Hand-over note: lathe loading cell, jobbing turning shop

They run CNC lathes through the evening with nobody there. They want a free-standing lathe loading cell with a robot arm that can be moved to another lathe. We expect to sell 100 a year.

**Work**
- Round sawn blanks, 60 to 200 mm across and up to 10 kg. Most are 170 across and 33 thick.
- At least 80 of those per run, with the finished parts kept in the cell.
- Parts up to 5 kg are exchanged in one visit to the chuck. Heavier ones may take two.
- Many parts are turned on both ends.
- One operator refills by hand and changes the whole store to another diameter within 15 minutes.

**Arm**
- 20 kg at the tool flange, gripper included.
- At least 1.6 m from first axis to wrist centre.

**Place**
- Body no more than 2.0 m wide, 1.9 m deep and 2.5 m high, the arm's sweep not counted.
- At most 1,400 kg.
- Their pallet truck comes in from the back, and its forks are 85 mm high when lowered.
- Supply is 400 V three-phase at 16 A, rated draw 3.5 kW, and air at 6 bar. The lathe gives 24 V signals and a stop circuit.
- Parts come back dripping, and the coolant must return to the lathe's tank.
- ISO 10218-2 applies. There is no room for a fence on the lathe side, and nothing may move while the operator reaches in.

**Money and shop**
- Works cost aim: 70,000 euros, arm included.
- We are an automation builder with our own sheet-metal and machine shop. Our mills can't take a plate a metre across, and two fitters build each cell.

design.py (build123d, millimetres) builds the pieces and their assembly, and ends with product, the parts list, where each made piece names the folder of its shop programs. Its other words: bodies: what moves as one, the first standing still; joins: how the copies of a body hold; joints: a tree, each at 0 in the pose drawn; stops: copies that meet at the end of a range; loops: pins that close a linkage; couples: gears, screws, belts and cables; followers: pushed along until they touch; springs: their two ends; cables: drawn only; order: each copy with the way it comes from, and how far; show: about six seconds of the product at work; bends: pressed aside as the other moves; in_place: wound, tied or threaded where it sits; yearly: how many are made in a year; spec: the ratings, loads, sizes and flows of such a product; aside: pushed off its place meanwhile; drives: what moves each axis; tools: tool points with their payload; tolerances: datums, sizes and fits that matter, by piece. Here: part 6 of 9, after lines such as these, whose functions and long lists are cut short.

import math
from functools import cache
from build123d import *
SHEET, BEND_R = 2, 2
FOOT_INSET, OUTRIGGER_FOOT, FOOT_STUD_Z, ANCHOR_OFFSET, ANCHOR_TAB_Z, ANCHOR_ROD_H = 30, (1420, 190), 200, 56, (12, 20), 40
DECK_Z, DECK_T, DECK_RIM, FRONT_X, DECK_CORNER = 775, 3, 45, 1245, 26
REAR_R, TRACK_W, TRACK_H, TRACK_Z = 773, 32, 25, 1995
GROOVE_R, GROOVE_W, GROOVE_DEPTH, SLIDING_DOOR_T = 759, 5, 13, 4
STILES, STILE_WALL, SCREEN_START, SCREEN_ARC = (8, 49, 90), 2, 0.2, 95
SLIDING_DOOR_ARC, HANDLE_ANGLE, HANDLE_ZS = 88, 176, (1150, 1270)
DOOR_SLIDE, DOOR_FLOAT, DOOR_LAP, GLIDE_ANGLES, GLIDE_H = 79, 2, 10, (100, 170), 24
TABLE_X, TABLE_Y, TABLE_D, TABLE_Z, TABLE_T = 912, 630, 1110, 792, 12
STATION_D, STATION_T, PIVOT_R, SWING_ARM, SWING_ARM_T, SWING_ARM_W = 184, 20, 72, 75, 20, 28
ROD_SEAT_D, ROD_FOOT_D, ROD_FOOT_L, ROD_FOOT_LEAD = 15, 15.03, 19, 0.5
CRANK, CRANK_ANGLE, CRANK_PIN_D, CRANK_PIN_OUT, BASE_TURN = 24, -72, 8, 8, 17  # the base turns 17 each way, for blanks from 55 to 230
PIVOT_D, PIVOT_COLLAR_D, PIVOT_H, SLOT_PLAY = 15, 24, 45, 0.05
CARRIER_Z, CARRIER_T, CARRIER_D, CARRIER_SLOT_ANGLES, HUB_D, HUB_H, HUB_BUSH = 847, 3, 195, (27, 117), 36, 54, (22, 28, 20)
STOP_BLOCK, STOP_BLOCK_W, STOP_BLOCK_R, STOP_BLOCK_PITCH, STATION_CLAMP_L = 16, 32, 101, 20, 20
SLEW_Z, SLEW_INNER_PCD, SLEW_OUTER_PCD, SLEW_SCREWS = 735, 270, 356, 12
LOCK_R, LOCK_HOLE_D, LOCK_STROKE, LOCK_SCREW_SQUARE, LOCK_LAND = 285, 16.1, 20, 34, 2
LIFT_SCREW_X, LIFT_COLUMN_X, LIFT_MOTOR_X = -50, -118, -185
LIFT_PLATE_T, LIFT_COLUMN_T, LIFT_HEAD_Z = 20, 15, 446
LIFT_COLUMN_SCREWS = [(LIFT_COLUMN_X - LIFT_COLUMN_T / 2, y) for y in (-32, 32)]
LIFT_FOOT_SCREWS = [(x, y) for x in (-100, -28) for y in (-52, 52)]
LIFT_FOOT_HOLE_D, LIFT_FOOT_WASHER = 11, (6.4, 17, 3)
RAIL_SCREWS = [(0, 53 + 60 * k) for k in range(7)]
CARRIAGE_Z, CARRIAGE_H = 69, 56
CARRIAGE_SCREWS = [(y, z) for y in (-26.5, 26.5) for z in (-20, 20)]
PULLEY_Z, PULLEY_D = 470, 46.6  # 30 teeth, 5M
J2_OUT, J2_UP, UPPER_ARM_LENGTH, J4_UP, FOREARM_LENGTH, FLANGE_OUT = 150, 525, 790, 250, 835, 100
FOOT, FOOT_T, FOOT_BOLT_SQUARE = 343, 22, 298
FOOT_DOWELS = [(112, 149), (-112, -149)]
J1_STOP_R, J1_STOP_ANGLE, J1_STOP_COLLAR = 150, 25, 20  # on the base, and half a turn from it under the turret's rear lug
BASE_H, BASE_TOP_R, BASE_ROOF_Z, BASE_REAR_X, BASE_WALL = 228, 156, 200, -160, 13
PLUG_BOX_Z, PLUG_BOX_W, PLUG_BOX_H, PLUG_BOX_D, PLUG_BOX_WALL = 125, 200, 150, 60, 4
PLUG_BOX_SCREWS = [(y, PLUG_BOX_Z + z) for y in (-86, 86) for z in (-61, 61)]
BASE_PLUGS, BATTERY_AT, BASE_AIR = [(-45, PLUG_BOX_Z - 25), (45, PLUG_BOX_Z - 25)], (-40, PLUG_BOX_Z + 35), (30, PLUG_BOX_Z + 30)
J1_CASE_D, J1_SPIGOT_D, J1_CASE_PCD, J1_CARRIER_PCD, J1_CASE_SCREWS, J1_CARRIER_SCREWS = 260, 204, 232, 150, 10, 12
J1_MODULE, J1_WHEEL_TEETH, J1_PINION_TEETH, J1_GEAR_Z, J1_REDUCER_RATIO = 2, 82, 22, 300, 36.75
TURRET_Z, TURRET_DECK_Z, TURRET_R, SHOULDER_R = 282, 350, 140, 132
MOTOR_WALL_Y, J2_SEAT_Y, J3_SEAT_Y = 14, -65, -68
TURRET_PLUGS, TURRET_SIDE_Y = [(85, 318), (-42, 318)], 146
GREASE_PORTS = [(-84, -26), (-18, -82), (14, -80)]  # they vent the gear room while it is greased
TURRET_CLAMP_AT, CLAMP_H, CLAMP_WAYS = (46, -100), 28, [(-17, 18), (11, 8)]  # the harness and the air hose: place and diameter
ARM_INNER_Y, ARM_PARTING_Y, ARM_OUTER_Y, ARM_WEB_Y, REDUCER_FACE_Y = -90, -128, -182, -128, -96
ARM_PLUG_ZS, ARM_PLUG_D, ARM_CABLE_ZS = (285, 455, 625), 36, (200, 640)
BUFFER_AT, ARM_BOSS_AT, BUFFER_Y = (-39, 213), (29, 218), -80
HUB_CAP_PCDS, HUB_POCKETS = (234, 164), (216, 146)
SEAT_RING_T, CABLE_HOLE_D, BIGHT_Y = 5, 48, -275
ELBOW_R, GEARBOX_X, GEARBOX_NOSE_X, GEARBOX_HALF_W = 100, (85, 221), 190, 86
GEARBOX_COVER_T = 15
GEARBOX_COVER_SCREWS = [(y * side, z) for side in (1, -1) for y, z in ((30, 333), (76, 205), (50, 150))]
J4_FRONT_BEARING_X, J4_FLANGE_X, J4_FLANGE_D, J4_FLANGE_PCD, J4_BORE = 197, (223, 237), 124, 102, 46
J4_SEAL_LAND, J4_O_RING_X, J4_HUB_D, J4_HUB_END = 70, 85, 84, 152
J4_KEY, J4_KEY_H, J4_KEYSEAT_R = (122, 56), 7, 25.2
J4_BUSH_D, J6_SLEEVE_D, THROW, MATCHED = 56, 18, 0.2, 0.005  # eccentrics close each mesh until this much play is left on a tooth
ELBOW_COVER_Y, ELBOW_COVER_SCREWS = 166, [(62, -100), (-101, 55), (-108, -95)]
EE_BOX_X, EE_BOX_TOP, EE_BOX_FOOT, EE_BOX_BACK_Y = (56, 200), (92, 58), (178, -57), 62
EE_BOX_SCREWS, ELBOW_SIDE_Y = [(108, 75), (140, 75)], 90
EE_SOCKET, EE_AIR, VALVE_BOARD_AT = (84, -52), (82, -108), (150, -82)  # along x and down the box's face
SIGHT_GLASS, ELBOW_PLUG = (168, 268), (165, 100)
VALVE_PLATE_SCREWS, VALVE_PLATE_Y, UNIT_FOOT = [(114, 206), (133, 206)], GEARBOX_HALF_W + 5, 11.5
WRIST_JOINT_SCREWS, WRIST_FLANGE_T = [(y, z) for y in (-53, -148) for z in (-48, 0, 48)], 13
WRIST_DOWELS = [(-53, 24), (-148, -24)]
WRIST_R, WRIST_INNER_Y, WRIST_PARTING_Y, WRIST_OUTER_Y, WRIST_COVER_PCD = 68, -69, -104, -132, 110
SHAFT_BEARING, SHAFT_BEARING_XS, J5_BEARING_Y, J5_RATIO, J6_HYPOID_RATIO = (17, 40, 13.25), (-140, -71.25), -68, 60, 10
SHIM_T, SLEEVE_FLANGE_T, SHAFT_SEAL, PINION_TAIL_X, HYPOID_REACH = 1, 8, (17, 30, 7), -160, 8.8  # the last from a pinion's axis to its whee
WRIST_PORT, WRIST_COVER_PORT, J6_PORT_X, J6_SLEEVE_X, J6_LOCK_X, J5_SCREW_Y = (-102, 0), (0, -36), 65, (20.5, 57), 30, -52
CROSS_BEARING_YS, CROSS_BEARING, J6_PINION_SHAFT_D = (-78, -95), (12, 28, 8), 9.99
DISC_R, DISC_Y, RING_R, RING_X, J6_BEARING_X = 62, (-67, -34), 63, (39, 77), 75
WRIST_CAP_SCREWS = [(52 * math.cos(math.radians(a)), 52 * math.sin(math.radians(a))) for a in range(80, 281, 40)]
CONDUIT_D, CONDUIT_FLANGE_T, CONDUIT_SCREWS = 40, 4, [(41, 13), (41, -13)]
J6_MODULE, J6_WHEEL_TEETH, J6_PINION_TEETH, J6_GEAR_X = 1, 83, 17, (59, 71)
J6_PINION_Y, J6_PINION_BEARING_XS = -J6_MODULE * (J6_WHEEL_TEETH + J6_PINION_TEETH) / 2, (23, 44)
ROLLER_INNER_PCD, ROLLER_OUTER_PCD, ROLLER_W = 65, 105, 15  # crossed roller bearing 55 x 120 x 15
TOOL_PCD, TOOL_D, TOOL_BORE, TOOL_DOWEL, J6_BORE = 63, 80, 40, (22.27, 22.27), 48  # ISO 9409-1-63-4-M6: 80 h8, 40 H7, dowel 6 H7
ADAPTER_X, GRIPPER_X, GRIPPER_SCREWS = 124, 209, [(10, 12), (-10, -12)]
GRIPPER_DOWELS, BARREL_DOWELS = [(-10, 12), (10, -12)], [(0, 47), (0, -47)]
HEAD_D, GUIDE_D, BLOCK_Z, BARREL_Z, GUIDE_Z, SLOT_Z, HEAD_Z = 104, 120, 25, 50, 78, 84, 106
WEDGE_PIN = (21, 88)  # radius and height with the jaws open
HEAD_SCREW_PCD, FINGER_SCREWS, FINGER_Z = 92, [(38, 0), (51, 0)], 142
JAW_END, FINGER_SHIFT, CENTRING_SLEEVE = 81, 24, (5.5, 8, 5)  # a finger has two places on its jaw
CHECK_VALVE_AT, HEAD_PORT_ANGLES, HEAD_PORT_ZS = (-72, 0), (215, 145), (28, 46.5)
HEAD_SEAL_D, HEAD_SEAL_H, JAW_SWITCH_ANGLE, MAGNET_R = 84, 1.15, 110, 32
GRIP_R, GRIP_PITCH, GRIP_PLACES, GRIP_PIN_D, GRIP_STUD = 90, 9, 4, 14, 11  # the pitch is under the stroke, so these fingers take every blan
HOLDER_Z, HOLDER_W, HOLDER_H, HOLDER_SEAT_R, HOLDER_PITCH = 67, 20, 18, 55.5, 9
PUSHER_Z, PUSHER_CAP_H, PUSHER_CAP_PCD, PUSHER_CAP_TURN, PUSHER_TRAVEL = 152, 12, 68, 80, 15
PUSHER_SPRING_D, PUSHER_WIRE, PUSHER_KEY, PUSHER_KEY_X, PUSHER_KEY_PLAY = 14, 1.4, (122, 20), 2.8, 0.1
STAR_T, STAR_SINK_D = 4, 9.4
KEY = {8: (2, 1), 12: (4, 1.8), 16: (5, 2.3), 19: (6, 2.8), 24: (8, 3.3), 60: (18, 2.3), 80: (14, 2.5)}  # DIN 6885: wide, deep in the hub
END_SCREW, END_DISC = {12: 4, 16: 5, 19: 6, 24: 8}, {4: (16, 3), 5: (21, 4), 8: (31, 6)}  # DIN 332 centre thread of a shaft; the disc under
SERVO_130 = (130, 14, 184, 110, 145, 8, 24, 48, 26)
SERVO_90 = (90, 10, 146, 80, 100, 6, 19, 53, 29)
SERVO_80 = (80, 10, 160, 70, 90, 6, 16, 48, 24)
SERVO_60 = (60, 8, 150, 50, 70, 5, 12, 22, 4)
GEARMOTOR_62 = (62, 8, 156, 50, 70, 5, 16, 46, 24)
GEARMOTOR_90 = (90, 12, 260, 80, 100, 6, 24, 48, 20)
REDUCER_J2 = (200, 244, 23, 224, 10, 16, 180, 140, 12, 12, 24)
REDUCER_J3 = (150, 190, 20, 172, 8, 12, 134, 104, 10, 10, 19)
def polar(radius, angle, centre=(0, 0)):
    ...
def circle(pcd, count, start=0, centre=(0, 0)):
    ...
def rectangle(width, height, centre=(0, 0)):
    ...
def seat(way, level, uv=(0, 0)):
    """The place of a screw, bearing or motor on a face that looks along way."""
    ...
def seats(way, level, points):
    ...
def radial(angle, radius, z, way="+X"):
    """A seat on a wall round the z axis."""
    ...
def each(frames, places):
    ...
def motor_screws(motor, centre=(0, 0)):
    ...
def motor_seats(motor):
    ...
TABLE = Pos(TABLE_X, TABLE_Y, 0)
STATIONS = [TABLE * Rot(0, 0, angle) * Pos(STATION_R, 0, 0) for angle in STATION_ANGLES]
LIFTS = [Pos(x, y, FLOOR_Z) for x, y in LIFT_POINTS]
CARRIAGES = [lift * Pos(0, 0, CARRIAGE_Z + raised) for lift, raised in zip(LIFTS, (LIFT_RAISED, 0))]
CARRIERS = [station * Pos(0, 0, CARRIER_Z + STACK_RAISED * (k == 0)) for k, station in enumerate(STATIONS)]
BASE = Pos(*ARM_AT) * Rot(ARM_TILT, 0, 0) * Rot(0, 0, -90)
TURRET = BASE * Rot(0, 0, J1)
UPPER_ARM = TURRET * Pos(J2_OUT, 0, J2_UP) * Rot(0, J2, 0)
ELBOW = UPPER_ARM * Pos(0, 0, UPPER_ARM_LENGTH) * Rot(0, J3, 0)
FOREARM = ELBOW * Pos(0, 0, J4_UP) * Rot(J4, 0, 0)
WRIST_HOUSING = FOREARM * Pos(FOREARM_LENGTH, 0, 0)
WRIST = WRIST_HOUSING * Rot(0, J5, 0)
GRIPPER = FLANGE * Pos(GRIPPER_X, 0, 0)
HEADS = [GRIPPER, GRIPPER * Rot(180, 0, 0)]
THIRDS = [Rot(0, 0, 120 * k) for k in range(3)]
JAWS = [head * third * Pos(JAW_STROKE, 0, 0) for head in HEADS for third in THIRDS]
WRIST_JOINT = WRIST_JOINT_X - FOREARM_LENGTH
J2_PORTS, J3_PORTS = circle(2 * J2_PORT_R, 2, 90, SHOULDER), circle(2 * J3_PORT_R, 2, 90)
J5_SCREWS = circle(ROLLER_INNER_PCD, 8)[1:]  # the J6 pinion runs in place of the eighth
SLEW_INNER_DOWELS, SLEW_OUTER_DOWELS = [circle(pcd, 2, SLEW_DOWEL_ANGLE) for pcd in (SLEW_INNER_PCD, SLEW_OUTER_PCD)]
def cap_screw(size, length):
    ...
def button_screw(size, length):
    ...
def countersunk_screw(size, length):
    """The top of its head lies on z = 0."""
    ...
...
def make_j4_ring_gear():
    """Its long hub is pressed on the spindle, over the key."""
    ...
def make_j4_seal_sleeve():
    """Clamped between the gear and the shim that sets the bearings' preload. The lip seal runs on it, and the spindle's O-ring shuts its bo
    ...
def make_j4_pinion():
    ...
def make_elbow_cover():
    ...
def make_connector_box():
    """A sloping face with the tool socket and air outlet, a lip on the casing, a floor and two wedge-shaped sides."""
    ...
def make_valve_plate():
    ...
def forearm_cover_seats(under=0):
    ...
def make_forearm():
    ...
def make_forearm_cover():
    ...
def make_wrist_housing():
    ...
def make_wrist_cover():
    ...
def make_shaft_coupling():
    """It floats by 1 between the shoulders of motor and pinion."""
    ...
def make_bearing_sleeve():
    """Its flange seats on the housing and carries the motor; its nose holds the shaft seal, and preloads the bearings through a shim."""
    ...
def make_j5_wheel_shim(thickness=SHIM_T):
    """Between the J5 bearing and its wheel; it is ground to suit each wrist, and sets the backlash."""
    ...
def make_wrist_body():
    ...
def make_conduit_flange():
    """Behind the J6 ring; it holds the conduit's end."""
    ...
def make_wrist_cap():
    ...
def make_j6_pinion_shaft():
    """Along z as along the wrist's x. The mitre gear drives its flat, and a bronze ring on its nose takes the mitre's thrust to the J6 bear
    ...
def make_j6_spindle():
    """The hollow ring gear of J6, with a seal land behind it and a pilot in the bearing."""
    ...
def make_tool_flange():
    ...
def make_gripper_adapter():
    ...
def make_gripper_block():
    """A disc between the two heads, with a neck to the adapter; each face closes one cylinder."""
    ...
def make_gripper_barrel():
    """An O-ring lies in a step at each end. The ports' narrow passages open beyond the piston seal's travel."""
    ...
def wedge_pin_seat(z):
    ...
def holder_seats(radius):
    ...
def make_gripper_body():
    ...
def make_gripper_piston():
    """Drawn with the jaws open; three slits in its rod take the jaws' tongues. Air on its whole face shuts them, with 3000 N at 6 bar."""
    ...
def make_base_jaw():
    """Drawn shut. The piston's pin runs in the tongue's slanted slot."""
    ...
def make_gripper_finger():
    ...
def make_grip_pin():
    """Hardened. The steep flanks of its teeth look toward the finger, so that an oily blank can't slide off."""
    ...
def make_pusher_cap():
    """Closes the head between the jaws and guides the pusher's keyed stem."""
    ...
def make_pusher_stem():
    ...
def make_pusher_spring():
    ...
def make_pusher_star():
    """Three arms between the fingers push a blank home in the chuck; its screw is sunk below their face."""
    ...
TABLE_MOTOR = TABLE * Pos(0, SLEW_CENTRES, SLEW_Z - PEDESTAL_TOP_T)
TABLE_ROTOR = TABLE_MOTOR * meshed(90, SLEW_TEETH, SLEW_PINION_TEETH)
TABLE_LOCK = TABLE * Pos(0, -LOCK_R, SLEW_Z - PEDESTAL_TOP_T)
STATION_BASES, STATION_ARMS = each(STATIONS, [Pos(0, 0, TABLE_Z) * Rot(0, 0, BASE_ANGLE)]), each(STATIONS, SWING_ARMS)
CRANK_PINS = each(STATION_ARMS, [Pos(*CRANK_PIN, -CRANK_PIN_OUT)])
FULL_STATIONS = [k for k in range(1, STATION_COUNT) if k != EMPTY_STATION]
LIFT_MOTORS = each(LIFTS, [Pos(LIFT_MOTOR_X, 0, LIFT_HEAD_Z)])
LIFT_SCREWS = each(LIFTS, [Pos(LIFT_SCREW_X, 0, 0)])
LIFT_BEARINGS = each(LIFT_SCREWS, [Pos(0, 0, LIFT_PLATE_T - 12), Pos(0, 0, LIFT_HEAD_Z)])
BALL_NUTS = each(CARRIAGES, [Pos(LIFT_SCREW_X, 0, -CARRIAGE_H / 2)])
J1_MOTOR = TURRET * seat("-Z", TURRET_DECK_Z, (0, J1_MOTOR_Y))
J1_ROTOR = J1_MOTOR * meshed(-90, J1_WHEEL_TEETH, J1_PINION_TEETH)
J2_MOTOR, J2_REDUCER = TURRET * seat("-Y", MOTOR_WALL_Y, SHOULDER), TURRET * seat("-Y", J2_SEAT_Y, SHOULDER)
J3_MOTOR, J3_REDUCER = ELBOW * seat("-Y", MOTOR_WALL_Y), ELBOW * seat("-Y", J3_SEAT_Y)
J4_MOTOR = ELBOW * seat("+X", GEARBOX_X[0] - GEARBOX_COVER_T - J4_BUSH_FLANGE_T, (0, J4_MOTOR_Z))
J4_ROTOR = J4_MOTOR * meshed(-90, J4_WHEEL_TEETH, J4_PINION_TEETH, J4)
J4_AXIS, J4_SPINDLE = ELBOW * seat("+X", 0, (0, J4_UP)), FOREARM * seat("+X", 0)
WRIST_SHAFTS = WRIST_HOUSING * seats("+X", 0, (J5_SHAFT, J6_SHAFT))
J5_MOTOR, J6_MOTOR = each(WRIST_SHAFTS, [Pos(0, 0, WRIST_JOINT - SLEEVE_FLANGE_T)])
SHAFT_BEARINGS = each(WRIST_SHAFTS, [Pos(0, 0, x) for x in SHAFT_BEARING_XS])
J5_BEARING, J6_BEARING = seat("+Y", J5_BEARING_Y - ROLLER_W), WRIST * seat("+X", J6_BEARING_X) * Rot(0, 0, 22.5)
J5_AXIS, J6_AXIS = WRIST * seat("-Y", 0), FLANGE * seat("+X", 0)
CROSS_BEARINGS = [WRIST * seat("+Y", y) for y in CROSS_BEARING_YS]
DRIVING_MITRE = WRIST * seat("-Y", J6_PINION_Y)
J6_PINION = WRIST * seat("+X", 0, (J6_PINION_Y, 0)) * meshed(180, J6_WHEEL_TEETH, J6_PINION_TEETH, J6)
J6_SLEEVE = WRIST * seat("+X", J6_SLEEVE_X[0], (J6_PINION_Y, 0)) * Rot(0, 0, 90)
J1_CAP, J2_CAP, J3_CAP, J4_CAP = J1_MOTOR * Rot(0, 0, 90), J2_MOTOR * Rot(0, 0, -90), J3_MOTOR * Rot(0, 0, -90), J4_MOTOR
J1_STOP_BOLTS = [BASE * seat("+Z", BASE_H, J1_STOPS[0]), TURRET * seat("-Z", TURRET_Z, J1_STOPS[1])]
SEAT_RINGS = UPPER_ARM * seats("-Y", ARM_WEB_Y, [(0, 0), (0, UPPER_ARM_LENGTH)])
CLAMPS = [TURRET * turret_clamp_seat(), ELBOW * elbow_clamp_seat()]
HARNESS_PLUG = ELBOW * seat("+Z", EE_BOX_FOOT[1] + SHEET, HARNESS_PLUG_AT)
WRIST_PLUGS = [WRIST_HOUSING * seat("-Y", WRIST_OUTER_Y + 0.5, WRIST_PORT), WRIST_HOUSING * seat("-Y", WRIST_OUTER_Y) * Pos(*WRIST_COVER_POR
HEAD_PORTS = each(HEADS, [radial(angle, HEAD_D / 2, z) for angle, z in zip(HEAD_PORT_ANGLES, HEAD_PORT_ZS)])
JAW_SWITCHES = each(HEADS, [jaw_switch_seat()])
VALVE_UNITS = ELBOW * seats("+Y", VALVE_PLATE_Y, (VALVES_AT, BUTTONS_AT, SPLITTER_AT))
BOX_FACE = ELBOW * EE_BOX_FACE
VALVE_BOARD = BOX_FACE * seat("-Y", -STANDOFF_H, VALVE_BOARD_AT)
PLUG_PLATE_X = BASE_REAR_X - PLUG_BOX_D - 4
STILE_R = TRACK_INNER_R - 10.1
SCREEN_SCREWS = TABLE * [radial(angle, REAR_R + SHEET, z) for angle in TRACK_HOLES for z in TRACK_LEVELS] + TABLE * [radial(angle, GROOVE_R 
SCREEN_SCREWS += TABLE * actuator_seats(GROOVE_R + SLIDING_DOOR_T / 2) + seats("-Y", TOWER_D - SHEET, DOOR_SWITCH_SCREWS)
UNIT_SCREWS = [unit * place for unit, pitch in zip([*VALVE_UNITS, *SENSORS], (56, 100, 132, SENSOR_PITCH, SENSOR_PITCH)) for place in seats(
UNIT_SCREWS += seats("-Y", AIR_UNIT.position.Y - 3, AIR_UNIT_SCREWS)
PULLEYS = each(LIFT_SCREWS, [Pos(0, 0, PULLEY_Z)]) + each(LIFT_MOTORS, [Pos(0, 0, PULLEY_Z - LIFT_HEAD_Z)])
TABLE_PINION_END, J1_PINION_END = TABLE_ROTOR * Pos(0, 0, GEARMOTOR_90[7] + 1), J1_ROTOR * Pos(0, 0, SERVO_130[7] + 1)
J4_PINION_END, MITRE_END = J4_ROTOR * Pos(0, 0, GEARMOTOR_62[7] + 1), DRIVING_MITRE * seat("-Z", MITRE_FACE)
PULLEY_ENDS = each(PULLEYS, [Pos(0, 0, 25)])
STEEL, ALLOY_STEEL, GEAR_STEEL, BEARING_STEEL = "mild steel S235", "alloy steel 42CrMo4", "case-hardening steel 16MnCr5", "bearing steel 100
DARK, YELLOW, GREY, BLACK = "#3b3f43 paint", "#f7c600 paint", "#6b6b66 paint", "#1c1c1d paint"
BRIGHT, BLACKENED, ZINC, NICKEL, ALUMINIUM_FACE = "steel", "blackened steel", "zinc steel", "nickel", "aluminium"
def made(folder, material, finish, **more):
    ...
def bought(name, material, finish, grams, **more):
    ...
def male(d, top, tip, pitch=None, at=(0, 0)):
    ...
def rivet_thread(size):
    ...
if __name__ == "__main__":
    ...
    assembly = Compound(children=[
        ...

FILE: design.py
        *[place * make_track_lug() for place in [Pos(x, REAR_Y, TRACK_Z + TRACK_H) for x, _ in DECK_TABS[::3]] + DECK_LUGS],  # Track lug
        *[place * cap_screw(6, 35) for place in seats("+Z", DECK_Z + TRACK_H, DECK_TABS) + seats("-Z", TRACK_Z, DECK_TABS[::3])],  # Track screw
        *[place * make_stile() for place in [TABLE * Rot(0, 0, angle) * Pos(STILE_R, 0, DECK_Z) for angle in STILES]],  # Stile
        *[place * ring(5.3, 9, 20 - 2 * STILE_WALL) for place in [TABLE * radial(angle, STILE_R - 10 + STILE_WALL, z) for angle in STILES for z in TRACK_LEVELS]],  # Stile spacer
        *[place * button_screw(5, 30) for place in [TABLE * radial(angle, STILE_R - 10, z, "-X") for angle in STILES for z in TRACK_LEVELS]],  # Stile screw
        TABLE * make_rear_screen(),  # Rear screen-1
        *[place * button_screw(5, 12) for place in SCREEN_SCREWS],  # Screen screw
        TABLE * make_sliding_door(),  # Sliding door-1
        TABLE * radial(HANDLE_ANGLE, GROOVE_R + SLIDING_DOOR_T / 2, sum(HANDLE_ZS) / 2) * make_door_handle(),  # Door handle-1
        *[place * button_screw(5, 16) for place in [TABLE * radial(HANDLE_ANGLE, GROOVE_R - SLIDING_DOOR_T / 2, z, "-X") for z in HANDLE_ZS]],  # Door handle screw
        *[place * make_door_glide() for place in [TABLE * radial(angle, GROOVE_R + SLIDING_DOOR_T / 2, GLIDE_Z) for angle in GLIDE_ANGLES]],  # Door glide
        TABLE * make_door_buffer(),  # Door buffer-1
        make_door_switch(),  # Door switch-1
        TABLE * make_door_switch_actuator(),  # Door switch actuator-1
        TABLE * Pos(0, 0, SLEW_Z) * make_slewing_inner_ring(),  # Slewing inner ring-1
        TABLE * Pos(0, 0, SLEW_Z) * make_slewing_outer_ring(),  # Slewing outer ring-1
        *[place * cap_screw(10, 40) for place in TABLE * seats("+Z", SLEW_Z + 26, circle(SLEW_INNER_PCD, SLEW_SCREWS))],  # Slewing ring screw
        *[place * dowel(8, 24) for place in TABLE * (seats("+Z", SLEW_Z - 12, SLEW_INNER_DOWELS) + seats("+Z", TABLE_Z - TABLE_T - 12, SLEW_OUTER_DOWELS))],  # Slewing ring dowel
        TABLE_MOTOR * servo_stator(GEARMOTOR_90),  # Table motor stator-1
        TABLE_ROTOR * servo_rotor(GEARMOTOR_90),  # Table motor rotor-1
        TABLE_MOTOR * servo_brake(GEARMOTOR_90),  # Table motor brake-1
        TABLE_MOTOR * servo_encoder(GEARMOTOR_90),  # Table motor encoder-1
        *[place * cap_screw(6, 25) for place in TABLE_MOTOR * motor_seats(GEARMOTOR_90)],  # Table motor screw
        TABLE_ROTOR * Pos(0, 0, GEARMOTOR_90[8]) * make_table_pinion(),  # Table pinion-1
        TABLE_PINION_END * Pos(0, 0, END_DISC[8][1]) * button_screw(8, 16),  # Pinion screw-1
        TABLE_LOCK * make_lock_cylinder(),  # Lock cylinder-1
        TABLE_LOCK * make_lock_pin(),  # Lock pin-1
        *[place * cap_screw(5, 60) for place in TABLE_LOCK * seats("-Z", -50, rectangle(LOCK_SCREW_SQUARE, LOCK_SCREW_SQUARE))],  # Lock cylinder screw
        TABLE * Pos(0, 0, TABLE_Z) * make_table(),  # Table-1
        *[place * cap_screw(10, 30) for place in TABLE * seats("+Z", TABLE_Z, circle(SLEW_OUTER_PCD, SLEW_SCREWS))],  # Table screw
        *[place * make_station_base() for place in STATION_BASES],  # Station base
        *[place * make_swing_arm() for place in STATION_ARMS],  # Swing arm
        *[place * dowel(CRANK_PIN_D, SWING_ARM_T + CRANK_PIN_OUT) for place in CRANK_PINS],  # Crank pin
        *[place * make_wave_washer() for place in each(STATION_ARMS, [Pos(0, 0, SWING_ARM_T)])],  # Pivot washer
        *[place * make_pivot_sleeve() for place in each(STATION_ARMS, [Pos(0, 0, -STATION_T)])],  # Pivot sleeve
        *[place * make_guide_rod() for place in each(STATION_ARMS, [Pos(SWING_ARM, 0, SWING_ARM_T - ROD_FOOT_L)])],  # Guide rod
        *[place * cap_screw(10, 55) for place in each(STATION_ARMS, [Pos(0, 0, PIVOT_H - STATION_T)])],  # Swing arm screw
        *[place * make_stop_block() for place in each(STATIONS, [Pos(0, 0, TABLE_Z)])],  # Stop block
        *[place * button_screw(5, 25) for place in each(STATIONS, seats("+Z", TABLE_Z + STOP_BLOCK, STOP_BLOCK_SCREWS))],  # Stop block screw
        *[place * cap_screw(6, STATION_CLAMP_L) for place in each(STATIONS, [seat("+X", STATION_D / 2 + STATION_CLAMP_L, (0, TABLE_Z + STOP_BLOCK / 2))])],  # Station clamp screw
        *[place * make_carrier_plate() for place in CARRIERS],  # Carrier plate
        *[place * make_carrier_hub() for place in CARRIERS],  # Carrier hub
        *[place * make_hub_bush() for place in each(CARRIERS, [Pos(0, 0, -HUB_H - HUB_BUSH[2] / 2)])],  # Hub bush
        CARRIERS[0] * Pos(0, 0, CARRIER_T) * blank_stack(2),  # Last blanks-1
        *[place * blank_stack(10) for place in [CARRIERS[k] * Pos(0, 0, CARRIER_T) for k in FULL_STATIONS]],  # Blank stack
        *[place * make_lift_foot() for place in LIFTS],  # Lift foot
        *[place * ring(*LIFT_FOOT_WASHER) for place in each(LIFTS, seats("+Z", LIFT_PLATE_T, LIFT_FOOT_SCREWS))],  # Lift foot washer
        *[place * cap_screw(6, 30) for place in each(LIFTS, seats("+Z", LIFT_PLATE_T + LIFT_FOOT_WASHER[2], LIFT_FOOT_SCREWS))],  # Lift foot screw
        *[place * make_lift_column() for place in LIFTS],  # Lift column
        *[place * make_lift_head() for place in each(LIFTS, [Pos(0, 0, LIFT_HEAD_Z)])],  # Lift head
        *[place * cap_screw(8, 30) for place in each(LIFTS, seats("-Z", 9, LIFT_COLUMN_SCREWS) + seats("+Z", LIFT_HEAD_Z + LIFT_PLATE_T - 9, LIFT_COLUMN_SCREWS))],  # Column screw
        *[place * make_lift_rail() for place in each(LIFTS, [Pos(LIFT_COLUMN_X, 0, 0)])],  # Lift rail
        *[place * make_rail_block() for place in each(CARRIAGES, [Pos(LIFT_COLUMN_X, 0, 0)])],  # Rail block
        *[place * cap_screw(5, 20) for place in each(LIFTS, seats("+X", LIFT_COLUMN_X + 9, RAIL_SCREWS))],  # Lift rail screw
        *[place * make_lift_carriage() for place in CARRIAGES],  # Lift carriage
        *[place * cap_screw(6, 80) for place in each(CARRIAGES, seats("+X", LIFT_COLUMN_X + 102, CARRIAGE_SCREWS))],  # Carriage screw
        *[place * make_ball_screw() for place in LIFT_SCREWS],  # Ball screw
        *[place * make_ball_nut() for place in BALL_NUTS],  # Ball nut
        *[place * cap_screw(6, 25) for place in each(BALL_NUTS, seats("-Z", -12, circle(51, 4, 45)))],  # Ball nut screw
        *[place * outer_ring(20, 42, 12) for place in LIFT_BEARINGS],  # Lift bearing outer ring
        *[place * inner_ring(20, 42, 12) for place in LIFT_BEARINGS],  # Lift bearing inner ring
        *[place * make_push_rod() for place in each(CARRIAGES, [Pos(0, 0, CARRIAGE_H / 2)])],  # Push rod
        *[place * cap_screw(10, 50) for place in each(CARRIAGES, [seat("-Z", 26 - CARRIAGE_H / 2)])],  # Push rod screw
        *[place * make_rod_bush() for place in each(LIFTS, [Pos(0, 0, LIFT_HEAD_Z + LIFT_PLATE_T)])],  # Rod bush
        *[place * servo_stator(SERVO_80) for place in LIFT_MOTORS],  # Lift motor stator
        *[place * servo_rotor(SERVO_80) for place in LIFT_MOTORS],  # Lift motor rotor
        *[place * servo_brake(SERVO_80) for place in LIFT_MOTORS],  # Lift motor brake
        *[place * servo_encoder(SERVO_80) for place in LIFT_MOTORS],  # Lift motor encoder
        *[place * cap_screw(6, 40) for place in each(LIFT_MOTORS, motor_seats(SERVO_80))],  # Lift motor screw
        *[place * make_lift_motor_nut() for place in each(LIFT_MOTORS, seats("+Z", LIFT_PLATE_T, motor_screws(SERVO_80)))],  # Lift motor nut
        *[place * make_lift_pulley() for place in PULLEYS],  # Lift pulley
        *[place * button_screw(5, 12) for place in each(PULLEY_ENDS, [Pos(0, 0, END_DISC[5][1])])],  # End disc screw
        *[place * make_lift_belt() for place in each(LIFTS, [Pos((LIFT_SCREW_X + LIFT_MOTOR_X) / 2, 0, PULLEY_Z + 2)])],  # Lift belt
        BASE * make_arm_base(),  # Arm base-1
        *[place * ring(17, 30, 3) for place in BASE * seats("+Z", FOOT_T, rectangle(FOOT_BOLT_SQUARE, FOOT_BOLT_SQUARE))],  # Foot washer
        *[place * cap_screw(16, 50) for place in BASE * seats("+Z", FOOT_T + 3, rectangle(FOOT_BOLT_SQUARE, FOOT_BOLT_SQUARE))],  # Foot bolt
        *[place * dowel(12, 30) for place in BASE * seats("+Z", -15, FOOT_DOWELS)],  # Foot dowel
        *[place * ring(13, 24, J1_STOP_COLLAR) for place in J1_STOP_BOLTS],  # J1 stop collar
        *[place * cap_screw(12, 40) for place in each(J1_STOP_BOLTS, [Pos(0, 0, J1_STOP_COLLAR)])],  # J1 stop bolt
        J1_STOP_BOLTS[0] * Pos(0, 0, J1_STOP_COLLAR) * ring(17.5, 24, 11),  # J1 buffer-1
        BASE * seat("-X", BASE_REAR_X, (0, PLUG_BOX_Z)) * make_plug_box(),  # Plug box-1
        BASE * make_plug_plate(),  # Plug plate-1
        *[place * cap_screw(6, 75) for place in BASE * seats("-X", PLUG_PLATE_X, PLUG_BOX_SCREWS)],  # Plug box screw
        *[place * bulkhead(40, 18, (50, 0), (50, 4), (42, 4), (42, 40), (26, 48), bore=18) for place in BASE * seats("-X", PLUG_PLATE_X, BASE_PLUGS)],  # Base socket
        *[place * nut(40, 46, 5) for place in BASE * seats("+X", PLUG_PLATE_X + 4, BASE_PLUGS)],  # Base socket nut
        BASE * seat("-X", PLUG_PLATE_X, BATTERY_AT) * bulkhead(20, 55, (28, 0), (28, 9, 1)),  # Encoder battery-1
        *[place * nut(20, 24, 4) for place in (BASE * seat("+X", PLUG_PLATE_X + 4, BATTERY_AT), BOX_FACE * seat("-Y", -SHEET, EE_SOCKET))],  # Socket nut
        BASE * make_j1_reducer_carrier(),  # J1 reducer carrier-1
        TURRET * make_j1_reducer_case(),  # J1 reducer case-1
        TURRET * make_j1_reducer_input(),  # J1 reducer input-1
        *[place * cap_screw(12, 50) for place in BASE * seats("-Z", BASE_ROOF_Z, circle(J1_CARRIER_PCD, J1_CARRIER_SCREWS))],  # J1 carrier screw
        *[place * cap_screw(10, 60) for place in TURRET * seats("-Z", BASE_H + 14, circle(J1_CASE_PCD, J1_CASE_SCREWS))],  # J1 case screw
        TURRET * Pos(0, 0, TURRET_Z - 1.15) * o_ring(207, 3),  # J1 O-ring-1
        TURRET * Pos(0, 0, J1_GEAR_Z) * make_j1_centre_gear(),  # J1 centre gear-1
        TURRET * Pos(0, 0, J1_GEAR_Z + 26) * outer_ring(80, 100, 10),  # J1 gear bearing outer ring-1
        TURRET * Pos(0, 0, J1_GEAR_Z + 26) * inner_ring(80, 100, 10),  # J1 gear bearing inner ring-1
        J1_MOTOR * servo_stator(SERVO_130),  # Turret motor stator-1
        J1_ROTOR * servo_rotor(SERVO_130),  # Turret motor rotor-1
        J1_MOTOR * servo_brake(SERVO_130),  # Turret motor brake-1
        J1_CAP * servo_encoder(SERVO_130, True),  # Turret motor encoder-1
        *[place * cap_screw(8, 25) for place in J1_MOTOR * motor_seats(SERVO_130) + J2_MOTOR * motor_seats(SERVO_130)],  # Turret motor screw
        J1_ROTOR * Pos(0, 0, SERVO_130[8]) * make_j1_pinion(),  # J1 pinion-1
        J1_PINION_END * Pos(0, 0, END_DISC[8][1]) * button_screw(8, 16),  # Pinion screw-2
        *[place * make_end_disc_m8() for place in [TABLE_PINION_END, J1_PINION_END]],  # End disc M8
        TURRET * make_turret(),  # Turret-1
        TURRET * make_turret_cover(),  # Turret cover-1
        *[place * button_screw(4, 10) for place in TURRET * turret_cover_seats()],  # Turret cover screw
        *[place * screw_plug(10, 9, 16, 4) for place in TURRET * seats("+Y", TURRET_SIDE_Y, TURRET_PLUGS) + TURRET * seats("+Y", MOTOR_WALL_Y, J2_PORTS) + ELBOW * seats("+Y", MOTOR_WALL_Y, J3_PORTS)],  # Grease plug
        *[place * set_screw(10, 10) for place in TURRET * seats("+Z", TURRET_DECK_Z - 3, GREASE_PORTS)],  # Grease port plug
        *[place * make_harness_clamp() for place in CLAMPS],  # Harness clamp
        *[place * cap_screw(5, 35) for place in each(CLAMPS, [Pos(0, 0, CLAMP_H)])],  # Harness clamp screw
        J2_REDUCER * reducer_case(REDUCER_J2),  # J2 reducer case-1
        UPPER_ARM * seat("-Y", J2_SEAT_Y) * reducer_carrier(REDUCER_J2),  # J2 reducer carrier-1
        J2_REDUCER * reducer_input(REDUCER_J2),  # J2 reducer input-1
        *[place * cap_screw(10, 30) for place in J2_REDUCER * seats("+Z", REDUCER_J2[2] - REDUCER_J2[4] - 0.5, circle(REDUCER_J2[3], REDUCER_J2[5]))],  # J2 case screw
        SEAT_RINGS[0] * make_j2_seat_ring(),  # J2 seat ring-1
        *[place * cap_screw(12, 55) for place in SEAT_RINGS[0] * seats("+Z", SEAT_RING_T, circle(REDUCER_J2[7], REDUCER_J2[9]))],  # J2 carrier screw
        J2_REDUCER * Pos(0, 0, 1.15) * o_ring(203, 3),  # J2 O-ring-1
        J2_MOTOR * servo_stator(SERVO_130),  # Turret motor stator-2
        J2_MOTOR * servo_rotor(SERVO_130),  # Turret motor rotor-2
        J2_MOTOR * servo_brake(SERVO_130),  # Turret motor brake-2
        J2_CAP * servo_encoder(SERVO_130, True),  # Turret motor encoder-2
        UPPER_ARM * make_upper_arm(),  # Upper arm-1
        *[place * make_core_plug() for place in UPPER_ARM * seats("+Y", ARM_INNER_Y, [(0, z) for z in ARM_PLUG_ZS])],  # Core plug
        *[place * make_arm_grommet() for place in UPPER_ARM * seats("-Y", ARM_OUTER_Y, [(0, z) for z in ARM_CABLE_ZS])],  # Arm grommet
        UPPER_ARM * seat("+Y", BUFFER_Y, BUFFER_AT) * make_j2_buffer(),  # J2 buffer-1
        UPPER_ARM * seat("+Y", BUFFER_Y + 10, BUFFER_AT) * cap_screw(10, 20),  # Buffer screw-1
        UPPER_ARM * seat("+Y", BUFFER_Y, ARM_BOSS_AT) * screw_plug(10, 9, 16, 4),  # Grease plug-7
        UPPER_ARM * seat("-Y", ARM_OUTER_Y) * make_shoulder_cap(),  # Shoulder cap-1
        UPPER_ARM * seat("-Y", ARM_OUTER_Y, (0, UPPER_ARM_LENGTH)) * make_elbow_cap(),  # Elbow cap-1
        *[place * button_screw(5, 12) for place in UPPER_ARM * seats("-Y", ARM_OUTER_Y - SHEET, circle(HUB_CAP_PCDS[0], 4, 45) + circle(HUB_CAP_PCDS[1], 4, 45, (0, UPPER_ARM_LENGTH)))],  # Hub cap screw
        J3_REDUCER * reducer_case(REDUCER_J3),  # J3 reducer case-1
        UPPER_ARM * seat("-Y", J3_SEAT_Y, (0, UPPER_ARM_LENGTH)) * reducer_carrier(REDUCER_J3),  # J3 reducer carrier-1
        J3_REDUCER * reducer_input(REDUCER_J3),  # J3 reducer input-1
        *[place * cap_screw(8, 30) for place in J3_REDUCER * seats("+Z", REDUCER_J3[2] - REDUCER_J3[4] - 0.5, circle(REDUCER_J3[3], REDUCER_J3[5]))],  # J3 case screw
        SEAT_RINGS[1] * make_j3_seat_ring(),  # J3 seat ring-1
        *[place * cap_screw(10, 55) for place in SEAT_RINGS[1] * seats("+Z", SEAT_RING_T, circle(REDUCER_J3[7], REDUCER_J3[9]))],  # J3 carrier screw
        J3_REDUCER * Pos(0, 0, 1.15) * o_ring(153, 3),  # J3 O-ring-1
        J3_MOTOR * servo_stator(SERVO_90),  # J3 motor stator-1
        J3_MOTOR * servo_rotor(SERVO_90),  # J3 motor rotor-1
        J3_MOTOR * servo_brake(SERVO_90),  # J3 motor brake-1
        J3_CAP * servo_encoder(SERVO_90, True),  # J3 motor encoder-1
        *[place * cap_screw(6, 20) for place in J3_MOTOR * motor_seats(SERVO_90)],  # J3 motor screw
        ELBOW * make_elbow_casing(),  # Elbow casing-1
        ELBOW * make_elbow_cover(),  # Elbow cover-1
        *[place * cap_screw(5, 12) for place in ELBOW * seats("+Y", MOTOR_WALL_Y + 4, ELBOW_COVER_SCREWS) + ELBOW * seats("+Y", EE_BOX_TOP[0], EE_BOX_SCREWS) + ELBOW * seats("+Y", VALVE_PLATE_Y, VALVE_PLATE_SCREWS)],  # Elbow fitting screw

        ELBOW * seat("+Y", ELBOW_SIDE_Y, ELBOW_PLUG) * screw_plug(10, 9, 16, 4),  # Grease plug-8
        ELBOW * seat("+Y", GEARBOX_HALF_W + 4, SIGHT_GLASS) * screw_plug(16, 10, 28, 6),  # Sight glass-1
        ELBOW * seat("+X", GEARBOX_X[0]) * make_gearbox_cover(),  # Gearbox cover-1
        *[place * cap_screw(6, 25) for place in ELBOW * seats("-X", GEARBOX_X[0] - GEARBOX_COVER_T, GEARBOX_COVER_SCREWS)],  # Gearbox cover screw
        J4_MOTOR * servo_stator(GEARMOTOR_62),  # J4 motor stator-1
        J4_ROTOR * servo_rotor(GEARMOTOR_62),  # J4 motor rotor-1
        J4_MOTOR * servo_brake(GEARMOTOR_62),  # J4 motor brake-1
        J4_CAP * servo_encoder(GEARMOTOR_62, True),  # J4 motor encoder-1
        *[place * cap_screw(5, 20) for place in J4_MOTOR * motor_seats(GEARMOTOR_62)],  # J4 motor screw
        J4_MOTOR * make_j4_eccentric(),  # J4 eccentric-1
        J4_ROTOR * Pos(0, 0, GEARMOTOR_62[8]) * make_j4_pinion(),  # J4 pinion-1
        J4_PINION_END * Pos(0, 0, END_DISC[5][1]) * button_screw(5, 12),  # End disc screw-5
        *[place * make_end_disc_m5() for place in PULLEY_ENDS + [J4_PINION_END]],  # End disc M5
        J4_SPINDLE * make_j4_spindle(),  # J4 spindle-1
        J4_SPINDLE * make_j4_ring_gear(),  # J4 ring gear-1
        J4_SPINDLE * seat("+X", J4_KEYSEAT_R, (0, J4_KEY[0])) * parallel_key(KEY[60][0], J4_KEY_H, J4_KEY[1]),  # J4 key-1
        J4_SPINDLE * make_j4_seal_sleeve(),  # J4 seal sleeve-1
        J4_SPINDLE * Pos(0, 0, GEARBOX_X[0] - GEARBOX_COVER_T + 10) * ring(60.1, 66, SHIM_T),  # J4 bearing shim-1
        J4_SPINDLE * Pos(0, 0, J4_O_RING_X) * o_ring(56.4, 2),  # J4 O-ring-1
        J4_AXIS * seat("-Z", GEARBOX_X[0] + 3.5) * lip_seal(J4_SEAL_LAND, 85, 6),  # J4 rear seal-1
        J4_AXIS * Pos(0, 0, J4_FRONT_BEARING_X) * outer_ring(80, 100, 10),  # J4 front bearing outer ring-1
        J4_AXIS * Pos(0, 0, J4_FRONT_BEARING_X) * inner_ring(80, 100, 10),  # J4 front bearing inner ring-1
        J4_AXIS * Pos(0, 0, GEARBOX_X[0] - GEARBOX_COVER_T) * outer_ring(60, 78, 10),  # J4 rear bearing outer ring-1
        J4_AXIS * Pos(0, 0, GEARBOX_X[0] - GEARBOX_COVER_T) * inner_ring(60, 78, 10),  # J4 rear bearing inner ring-1
        J4_AXIS * Pos(0, 0, GEARBOX_X[1] - 9) * lip_seal(85, 100, 9),  # J4 seal-1
        J4_SPINDLE * Pos(0, 0, GEARBOX_X[0] - GEARBOX_COVER_T) * make_j4_lock_nut(),  # J4 lock nut-1
        ELBOW * make_connector_box(),  # Connector box-1
        BOX_FACE * seat("+Y", 0, EE_SOCKET) * bulkhead(20, 14, (26, 0), (26, 3), (23, 3), (23, 30), (13, 40)),  # Tool socket-1
        *[place * bulkhead(14, 16, (19, 0), (19, 5), (14, 5), (14, 18), bore=8.2) for place in [BASE * seat("-X", PLUG_PLATE_X, BASE_AIR), BOX_FACE * seat("+Y", 0, EE_AIR)]],  # Air bulkhead
        *[place * nut(14, 17, 4) for place in [BASE * seat("+X", PLUG_PLATE_X + 4, BASE_AIR), BOX_FACE * seat("-Y", -SHEET, EE_AIR)]],  # Air bulkhead nut
        VALVE_BOARD * make_valve_board(),  # Valve board-1
        HARNESS_PLUG * make_harness_plug(),  # Harness plug-1
        *[place * button_screw(4, 10) for place in HARNESS_PLUG * seats("-Z", -SHEET, circle(60, 2))],  # Harness plug screw
        ELBOW * make_valve_plate(),  # Valve plate-1
        VALVE_UNITS[0] * make_valve_island(),  # Valve island-1
        VALVE_UNITS[1] * make_button_box(),  # Button box-1
        VALVE_UNITS[2] * make_sensor_splitter(),  # Sensor splitter-1
        *[place * cap_screw(4, 16) for place in UNIT_SCREWS],  # Unit screw
        FOREARM * make_forearm(),  # Forearm-1
        *[place * cap_screw(6, 16) for place in J4_SPINDLE * seats("-Z", J4_FLANGE_X[0] + 7, circle(J4_FLANGE_PCD, 8, 22.5))],  # J4 spindle screw
        FOREARM * make_forearm_cover(),  # Forearm cover-1
        *[place * button_screw(4, 8) for place in FOREARM * forearm_cover_seats()],  # Forearm cover screw
        WRIST_HOUSING * make_wrist_housing(),  # Wrist housing-1
        *[place * cap_screw(6, 25) for place in WRIST_HOUSING * seats("+X", WRIST_JOINT + WRIST_FLANGE_T, WRIST_JOINT_SCREWS)],  # Wrist housing screw
        *[place * dowel(6, 20) for place in WRIST_HOUSING * seats("+X", WRIST_JOINT - 10, WRIST_DOWELS)],  # Wrist dowel
        *[place * set_screw(6, 6) for place in WRIST_PLUGS],  # Wrist grease plug
        WRIST_HOUSING * seat("-Y", WRIST_OUTER_Y) * make_wrist_cover(),  # Wrist cover-1
        *[place * cap_screw(4, 10) for place in WRIST_HOUSING * seats("-Y", WRIST_OUTER_Y - 4, circle(WRIST_COVER_PCD, 6)) + WRIST * (seats("+Y", DISC_Y[1] + 3, WRIST_CAP_SCREWS) + seats("-X", RING_X[0] - CONDUIT_FLANGE_T, CONDUIT_SCREWS))],  # Wrist cover screw
        WRIST * make_conduit_flange(),  # Conduit flange-1
        J5_MOTOR * servo_stator(SERVO_60),  # Wrist motor stator-1
        J5_MOTOR * servo_rotor(SERVO_60),  # Wrist motor rotor-1
        J5_MOTOR * servo_brake(SERVO_60),  # Wrist motor brake-1
        J5_MOTOR * servo_encoder(SERVO_60),  # Wrist motor encoder-1
        *[place * cap_screw(5, 25) for place in J5_MOTOR * motor_seats(SERVO_60) + J6_MOTOR * motor_seats(SERVO_60)],  # Wrist motor screw
        J6_MOTOR * servo_stator(SERVO_60),  # Wrist motor stator-2
        J6_MOTOR * servo_rotor(SERVO_60),  # Wrist motor rotor-2
        J6_MOTOR * servo_brake(SERVO_60),  # Wrist motor brake-2
        J6_MOTOR * servo_encoder(SERVO_60),  # Wrist motor encoder-2
        *[place * make_shaft_coupling() for place in each([J5_MOTOR, J6_MOTOR], [Pos(0, 0, SERVO_60[8])])],  # Shaft coupling
        *[place * make_bearing_sleeve() for place in each(WRIST_SHAFTS, [Pos(0, 0, WRIST_JOINT)])],  # Bearing sleeve
        *[place * lip_seal(*SHAFT_SEAL) for place in each(WRIST_SHAFTS, [seat("-Z", SHAFT_BEARING_XS[0] - SHIM_T - 0.5)])],  # Shaft seal
        *[place * ring(32, 39.8, SHIM_T) for place in each(WRIST_SHAFTS, [Pos(0, 0, SHAFT_BEARING_XS[1] + SHAFT_BEARING[2])]) + each(WRIST_SHAFTS, [Pos(0, 0, SHAFT_BEARING_XS[0] - SHIM_T)])],  # Bearing shim
        *[place * parallel_key(4, 4, 16) for place in each(WRIST_SHAFTS, [pinion_keyseat()])],  # Shaft key
        *[place * outer_ring(*SHAFT_BEARING) for place in SHAFT_BEARINGS],  # Shaft bearing outer ring
        *[place * inner_ring(*SHAFT_BEARING) for place in SHAFT_BEARINGS],  # Shaft bearing inner ring
        WRIST_SHAFTS[0] * make_j5_hypoid_pinion(),  # J5 hypoid pinion-1
        J5_AXIS * make_j5_hypoid_wheel(),  # J5 hypoid wheel-1
        J5_AXIS * Pos(0, 0, ROLLER_W - J5_BEARING_Y) * make_j5_wheel_shim(),  # J5 wheel shim-1
        WRIST_HOUSING * J5_BEARING * make_roller_outer_ring(),  # Wrist bearing outer ring-1
        WRIST * J5_BEARING * Rot(0, 0, 22.5) * make_roller_inner_ring(),  # Wrist bearing inner ring-1
        *[place * cap_screw(5, 16) for place in WRIST_HOUSING * J5_BEARING * seats("+Z", ROLLER_W - 5.4, circle(ROLLER_OUTER_PCD, 8)) + J6_BEARING * seats("+Z", ROLLER_W - 5.4, circle(ROLLER_OUTER_PCD, 8))],  # Wrist bearing screw
        *[place * cap_screw(5, 40) for place in WRIST * seats("+Y", J5_SCREW_Y, J5_SCREWS)],  # J5 wheel screw
        WRIST * make_wrist_body(),  # Wrist body-1
        WRIST * make_wrist_cap(),  # Wrist cap-1
        WRIST_SHAFTS[1] * make_j6_hypoid_pinion(),  # J6 hypoid pinion-1
        J5_AXIS * make_j6_hypoid_wheel(),  # J6 hypoid wheel-1
        J5_AXIS * Pos(0, 0, -CROSS_BEARING_YS[1]) * ring(12.1, 16, SHIM_T),  # J6 wheel shim-1
        *[place * outer_ring(12, 28, 8) for place in CROSS_BEARINGS],  # Cross shaft bearing outer ring
        *[place * inner_ring(12, 28, 8) for place in CROSS_BEARINGS],  # Cross shaft bearing inner ring
        CROSS_BEARINGS[1] * Pos(0, 0, CROSS_BEARING[2]) * ring(12.1, 16, CROSS_BEARING_YS[0] - CROSS_BEARING_YS[1] - CROSS_BEARING[2]),  # Cross shaft spacer-1
        DRIVING_MITRE * mitre_gear(12),  # Driving mitre gear-1
        J6_PINION * mitre_gear(10),  # Driven mitre gear-1
        MITRE_END * Pos(0, 0, END_DISC[4][1]) * button_screw(4, 10),  # Mitre screw-1
        MITRE_END * make_end_disc_m4(),  # End disc M4-1
        J6_PINION * make_j6_pinion_shaft(),  # J6 pinion shaft-1
        *[place * ring(10.02, 14, 12) for place in [J6_PINION * Pos(0, 0, x) for x in J6_PINION_BEARING_XS]],  # J6 pinion bearing
        J6_PINION * Pos(0, 0, J6_GEAR_X[0] - 1.9) * ring(10.1, 18, 1.9),  # J6 thrust washer-1
        J6_PINION * Pos(0, 0, J6_GEAR_X[1]) * ring(10.1, 14, J6_BEARING_X - J6_GEAR_X[1] - 0.03),  # J6 thrust ring-1
        J6_SLEEVE * make_j6_eccentric(),  # J6 eccentric-1
        WRIST * seat("+Y", J6_PINION_Y + J6_SLEEVE_D / 2 - 0.01 + 6, (J6_LOCK_X, THROW)) * set_screw(4, 6),  # J6 eccentric screw-1
        J6_AXIS * make_j6_spindle(),  # J6 spindle-1
        WRIST * seat("+X", 48) * lip_seal(56, 70, 8),  # J6 seal-1
        J6_BEARING * make_roller_outer_ring(),  # Wrist bearing outer ring-2
        J6_AXIS * Pos(0, 0, J6_BEARING_X) * make_roller_inner_ring(),  # Wrist bearing inner ring-2
        J6_AXIS * make_tool_flange(),  # Tool flange-1
        *[place * cap_screw(5, 30) for place in J6_AXIS * seats("+Z", FLANGE_OUT - 5.5, circle(ROLLER_INNER_PCD, 8, 22.5))],  # Tool flange screw
        *[place * dowel(6, 16) for place in [J6_AXIS * Pos(*TOOL_DOWEL, FLANGE_OUT - 8)] + J6_AXIS * seats("+Z", ADAPTER_X - 8, GRIPPER_DOWELS)],  # Tool dowel
        J6_AXIS * make_gripper_adapter(),  # Gripper adapter-1
        *[place * cap_screw(6, 20) for place in J6_AXIS * seats("+Z", ADAPTER_X - 12, circle(TOOL_PCD, 4))],  # Adapter screw
        GRIPPER * make_gripper_block(),  # Gripper block-1
        *[place * cap_screw(8, 80) for place in GRIPPER * seats("+X", HEAD_D / 2 - 68, GRIPPER_SCREWS)],  # Gripper block screw
        GRIPPER * seat("+Y", HEAD_D / 2 - 1) * button_screw(5, 8),  # Blanking screw-1
        *[place * dowel(4, 10) for place in each(HEADS, seats("+Z", BLOCK_Z - 5, BARREL_DOWELS))],  # Barrel dowel
        *[place * make_gripper_barrel() for place in HEADS],  # Gripper barrel
        *[place * make_gripper_body() for place in HEADS],  # Gripper body
        *[place * cap_screw(5, 70) for place in each(HEADS, seats("+Z", HEAD_Z - 21, circle(HEAD_SCREW_PCD, 3, 60)))],  # Gripper head screw
        *[place * make_gripper_piston() for place in HEADS],  # Gripper piston
        *[place * o_ring(75, 3) for place in each(HEADS, [Pos(0, 0, BLOCK_Z + 6)])],  # Piston seal
        *[place * o_ring(55, 3) for place in each(HEADS, [Pos(0, 0, BARREL_Z + 7)])],  # Rod seal
        *[place * dowel(5, 20) for place in each(each(HEADS, THIRDS), [wedge_pin_seat(WEDGE_PIN[1]) * Pos(0, 0, -10)])],  # Wedge pin
        *[place * o_ring(81, 1.5) for place in each(HEADS, [Pos(0, 0, BLOCK_Z + HEAD_SEAL_H / 2), Pos(0, 0, BARREL_Z - 1 - HEAD_SEAL_H / 2)])],  # Barrel seal
        *[place * ring(0, 6, 3) for place in each(HEADS, [Pos(*polar(MAGNET_R, JAW_SWITCH_ANGLE), BLOCK_Z + 1.1)])],  # Piston magnet
        *[place * make_jaw_switch() for place in JAW_SWITCHES],  # Jaw switch
        *[place * make_sensor_holder() for place in each(HEADS, THIRDS)],  # Sensor holder
        *[place * cap_screw(3, 10) for place in each(each(HEADS, THIRDS), holder_seats(HOLDER_SEAT_R))],  # Sensor holder screw
        *[place * make_base_jaw() for place in JAWS],  # Base jaw
        *[place * make_gripper_finger() for place in JAWS],  # Gripper finger
        *[place * cap_screw(5, 25) for place in each(JAWS, seats("+Z", HEAD_Z + 15.5, FINGER_SCREWS))],  # Finger screw
        *[place * ring(CENTRING_SLEEVE[0], CENTRING_SLEEVE[1] + 0.01, CENTRING_SLEEVE[2]) for place in each(JAWS, seats("+Z", HEAD_Z + 0.5 - CENTRING_SLEEVE[2] / 2, FINGER_SCREWS))],  # Centring sleeve
        *[place * make_grip_pin() for place in each(JAWS, [Pos(GRIP_R, 0, FINGER_Z)])],  # Grip pin
        *[place * make_check_valve() for place in each(HEADS, [seat("+Z", BLOCK_Z, CHECK_VALVE_AT)])],  # Check valve
        *[place * cap_screw(4, 20) for place in each(HEADS, [seat("+Z", BLOCK_Z + 14, CHECK_VALVE_AT)])],  # Check valve screw
        *[place * make_push_in_fitting() for place in HEAD_PORTS],  # Push-in fitting
        *[place * make_pusher_cap() for place in each(HEADS, [Pos(0, 0, HEAD_Z)])],  # Pusher cap
        *[place * cap_screw(4, 12) for place in each(HEADS, seats("+Z", HEAD_Z + PUSHER_CAP_H - 5, circle(PUSHER_CAP_PCD, 3, PUSHER_CAP_TURN)))],  # Pusher cap screw
        GRIPPER * make_pusher_stem(),  # Pusher stem-1
        GRIPPER * Pos(0, 0, HEAD_Z + PUSHER_CAP_H + PUSHER_TRAVEL) * ring(8.1, 10, PUSHER_Z - HEAD_Z - PUSHER_CAP_H - PUSHER_TRAVEL),  # Pusher stop-1
        GRIPPER * Pos(0, 0, HEAD_Z + PUSHER_CAP_H) * make_pusher_spring(),  # Pusher spring-1
        GRIPPER * Pos(0, 0, PUSHER_Z) * make_pusher_star(),  # Pusher star-1
        GRIPPER * Pos(0, 0, PUSHER_Z + STAR_T - 0.22) * countersunk_screw(4, 12),  # Pusher screw-1
        GRIPPER * seat("+X", PUSHER_KEY_X, (0, PUSHER_KEY[0])) * parallel_key(2, 2, PUSHER_KEY[1]),  # Pusher key-1
    ])

product = {
    "name": "TurnStacker Premium 20 lathe loading cell with a FANUC M-20iA arm",
    "yearly": 100,
    "pieces": {
        # Welded frame
        "Long sill": made("long_sill", STEEL, DARK),
        "Middle sill": made("middle_sill", STEEL, DARK),
        "Cross sill": made("cross_sill", STEEL, DARK),
        "Outrigger sill": made("outrigger_sill", STEEL, DARK),
        "Foot spacer": bought("spacer 18 x 27 x 72", STEEL, BRIGHT, 180),
        "Levelling foot": bought("levelling foot M16x170, 80 across, with anchor tab, 20 kN", STEEL, ZINC, 800, threads=male(16, FOOT_STUD_Z, 32)),
        "Anchor rod": bought("anchor rod M12, class 8.8, with a threaded sleeve to be bonded flush into the floor", STEEL, ZINC, 35, threads=male(12, ANCHOR_ROD_H, 0)),
        "Anchor washer": {"bought": "ISO7089 M12"},
        "Anchor nut": {"bought": "ISO4032 M12"},
        "Foot nut": {"bought": "ISO4032 M16"},
        "Floor plate": made("floor_plate", STEEL, DARK),
        "Pedestal": made("pedestal", STEEL, DARK),
        "Pedestal top": made("pedestal_top", STEEL, DARK),
        "Leg": made("leg", STEEL, DARK),
        "Front rail": made("front_rail", STEEL, DARK),
        "Side rail": made("side_rail", STEEL, DARK),
        "Frame rivet nut": bought("blind rivet nut M6, reduced head, sheet 0.5-3, steel", STEEL, ZINC, 3.4, threads=rivet_thread(6)),
        "Niche wall": made("niche_wall", STEEL, DARK),
        "Rear skirt": made("rear_skirt", STEEL, DARK),
        "Hatch": made("hatch", STEEL, DARK),
        "Deck tab": made("deck_tab", STEEL, DARK),
        "Arm plate": made("arm_plate", STEEL, DARK),
        "Long cheek": made("long_cheek", STEEL, DARK),
        "Short cheek": made("short_cheek", STEEL, DARK),
        "Apron": made("apron", STEEL, DARK),
        "Front upright": made("front_upright", STEEL, DARK),
        "Rear upright": made("rear_upright", STEEL, DARK),
        "Post rail": made("post_rail", STEEL, DARK),
        "Post cap": made("post_cap", STEEL, DARK),
        "Post infill": made("post_infill", STEEL, DARK),
        "Post kick plate": made("post_kick_plate", STEEL, DARK),
        "Post nut": {"bought": "CLINCH M6"},
        "Crossbar": made("crossbar", STEEL, DARK),
        "Crossbar end": made("crossbar_end", STEEL, DARK),
        "Crossbar screw": {"bought": "ISO4762 M8x16"},
        "Crossbar spacer": bought("spacer 8 x 14 x 34", STEEL, ZINC, 26),
        "Crossbar bolt": {"bought": "ISO4762 M8x55", "finish": ZINC},
        "Crossbar nut": {"bought": "ISO4032 M8"},
        "Hanging post": made("hanging_post", STEEL, DARK),
        "Hanger cap": made("hanger_cap", STEEL, DARK),
        "Hanger foot": made("hanger_foot", STEEL, DARK),
        "Shelf plate": made("shelf_plate", STEEL, DARK),
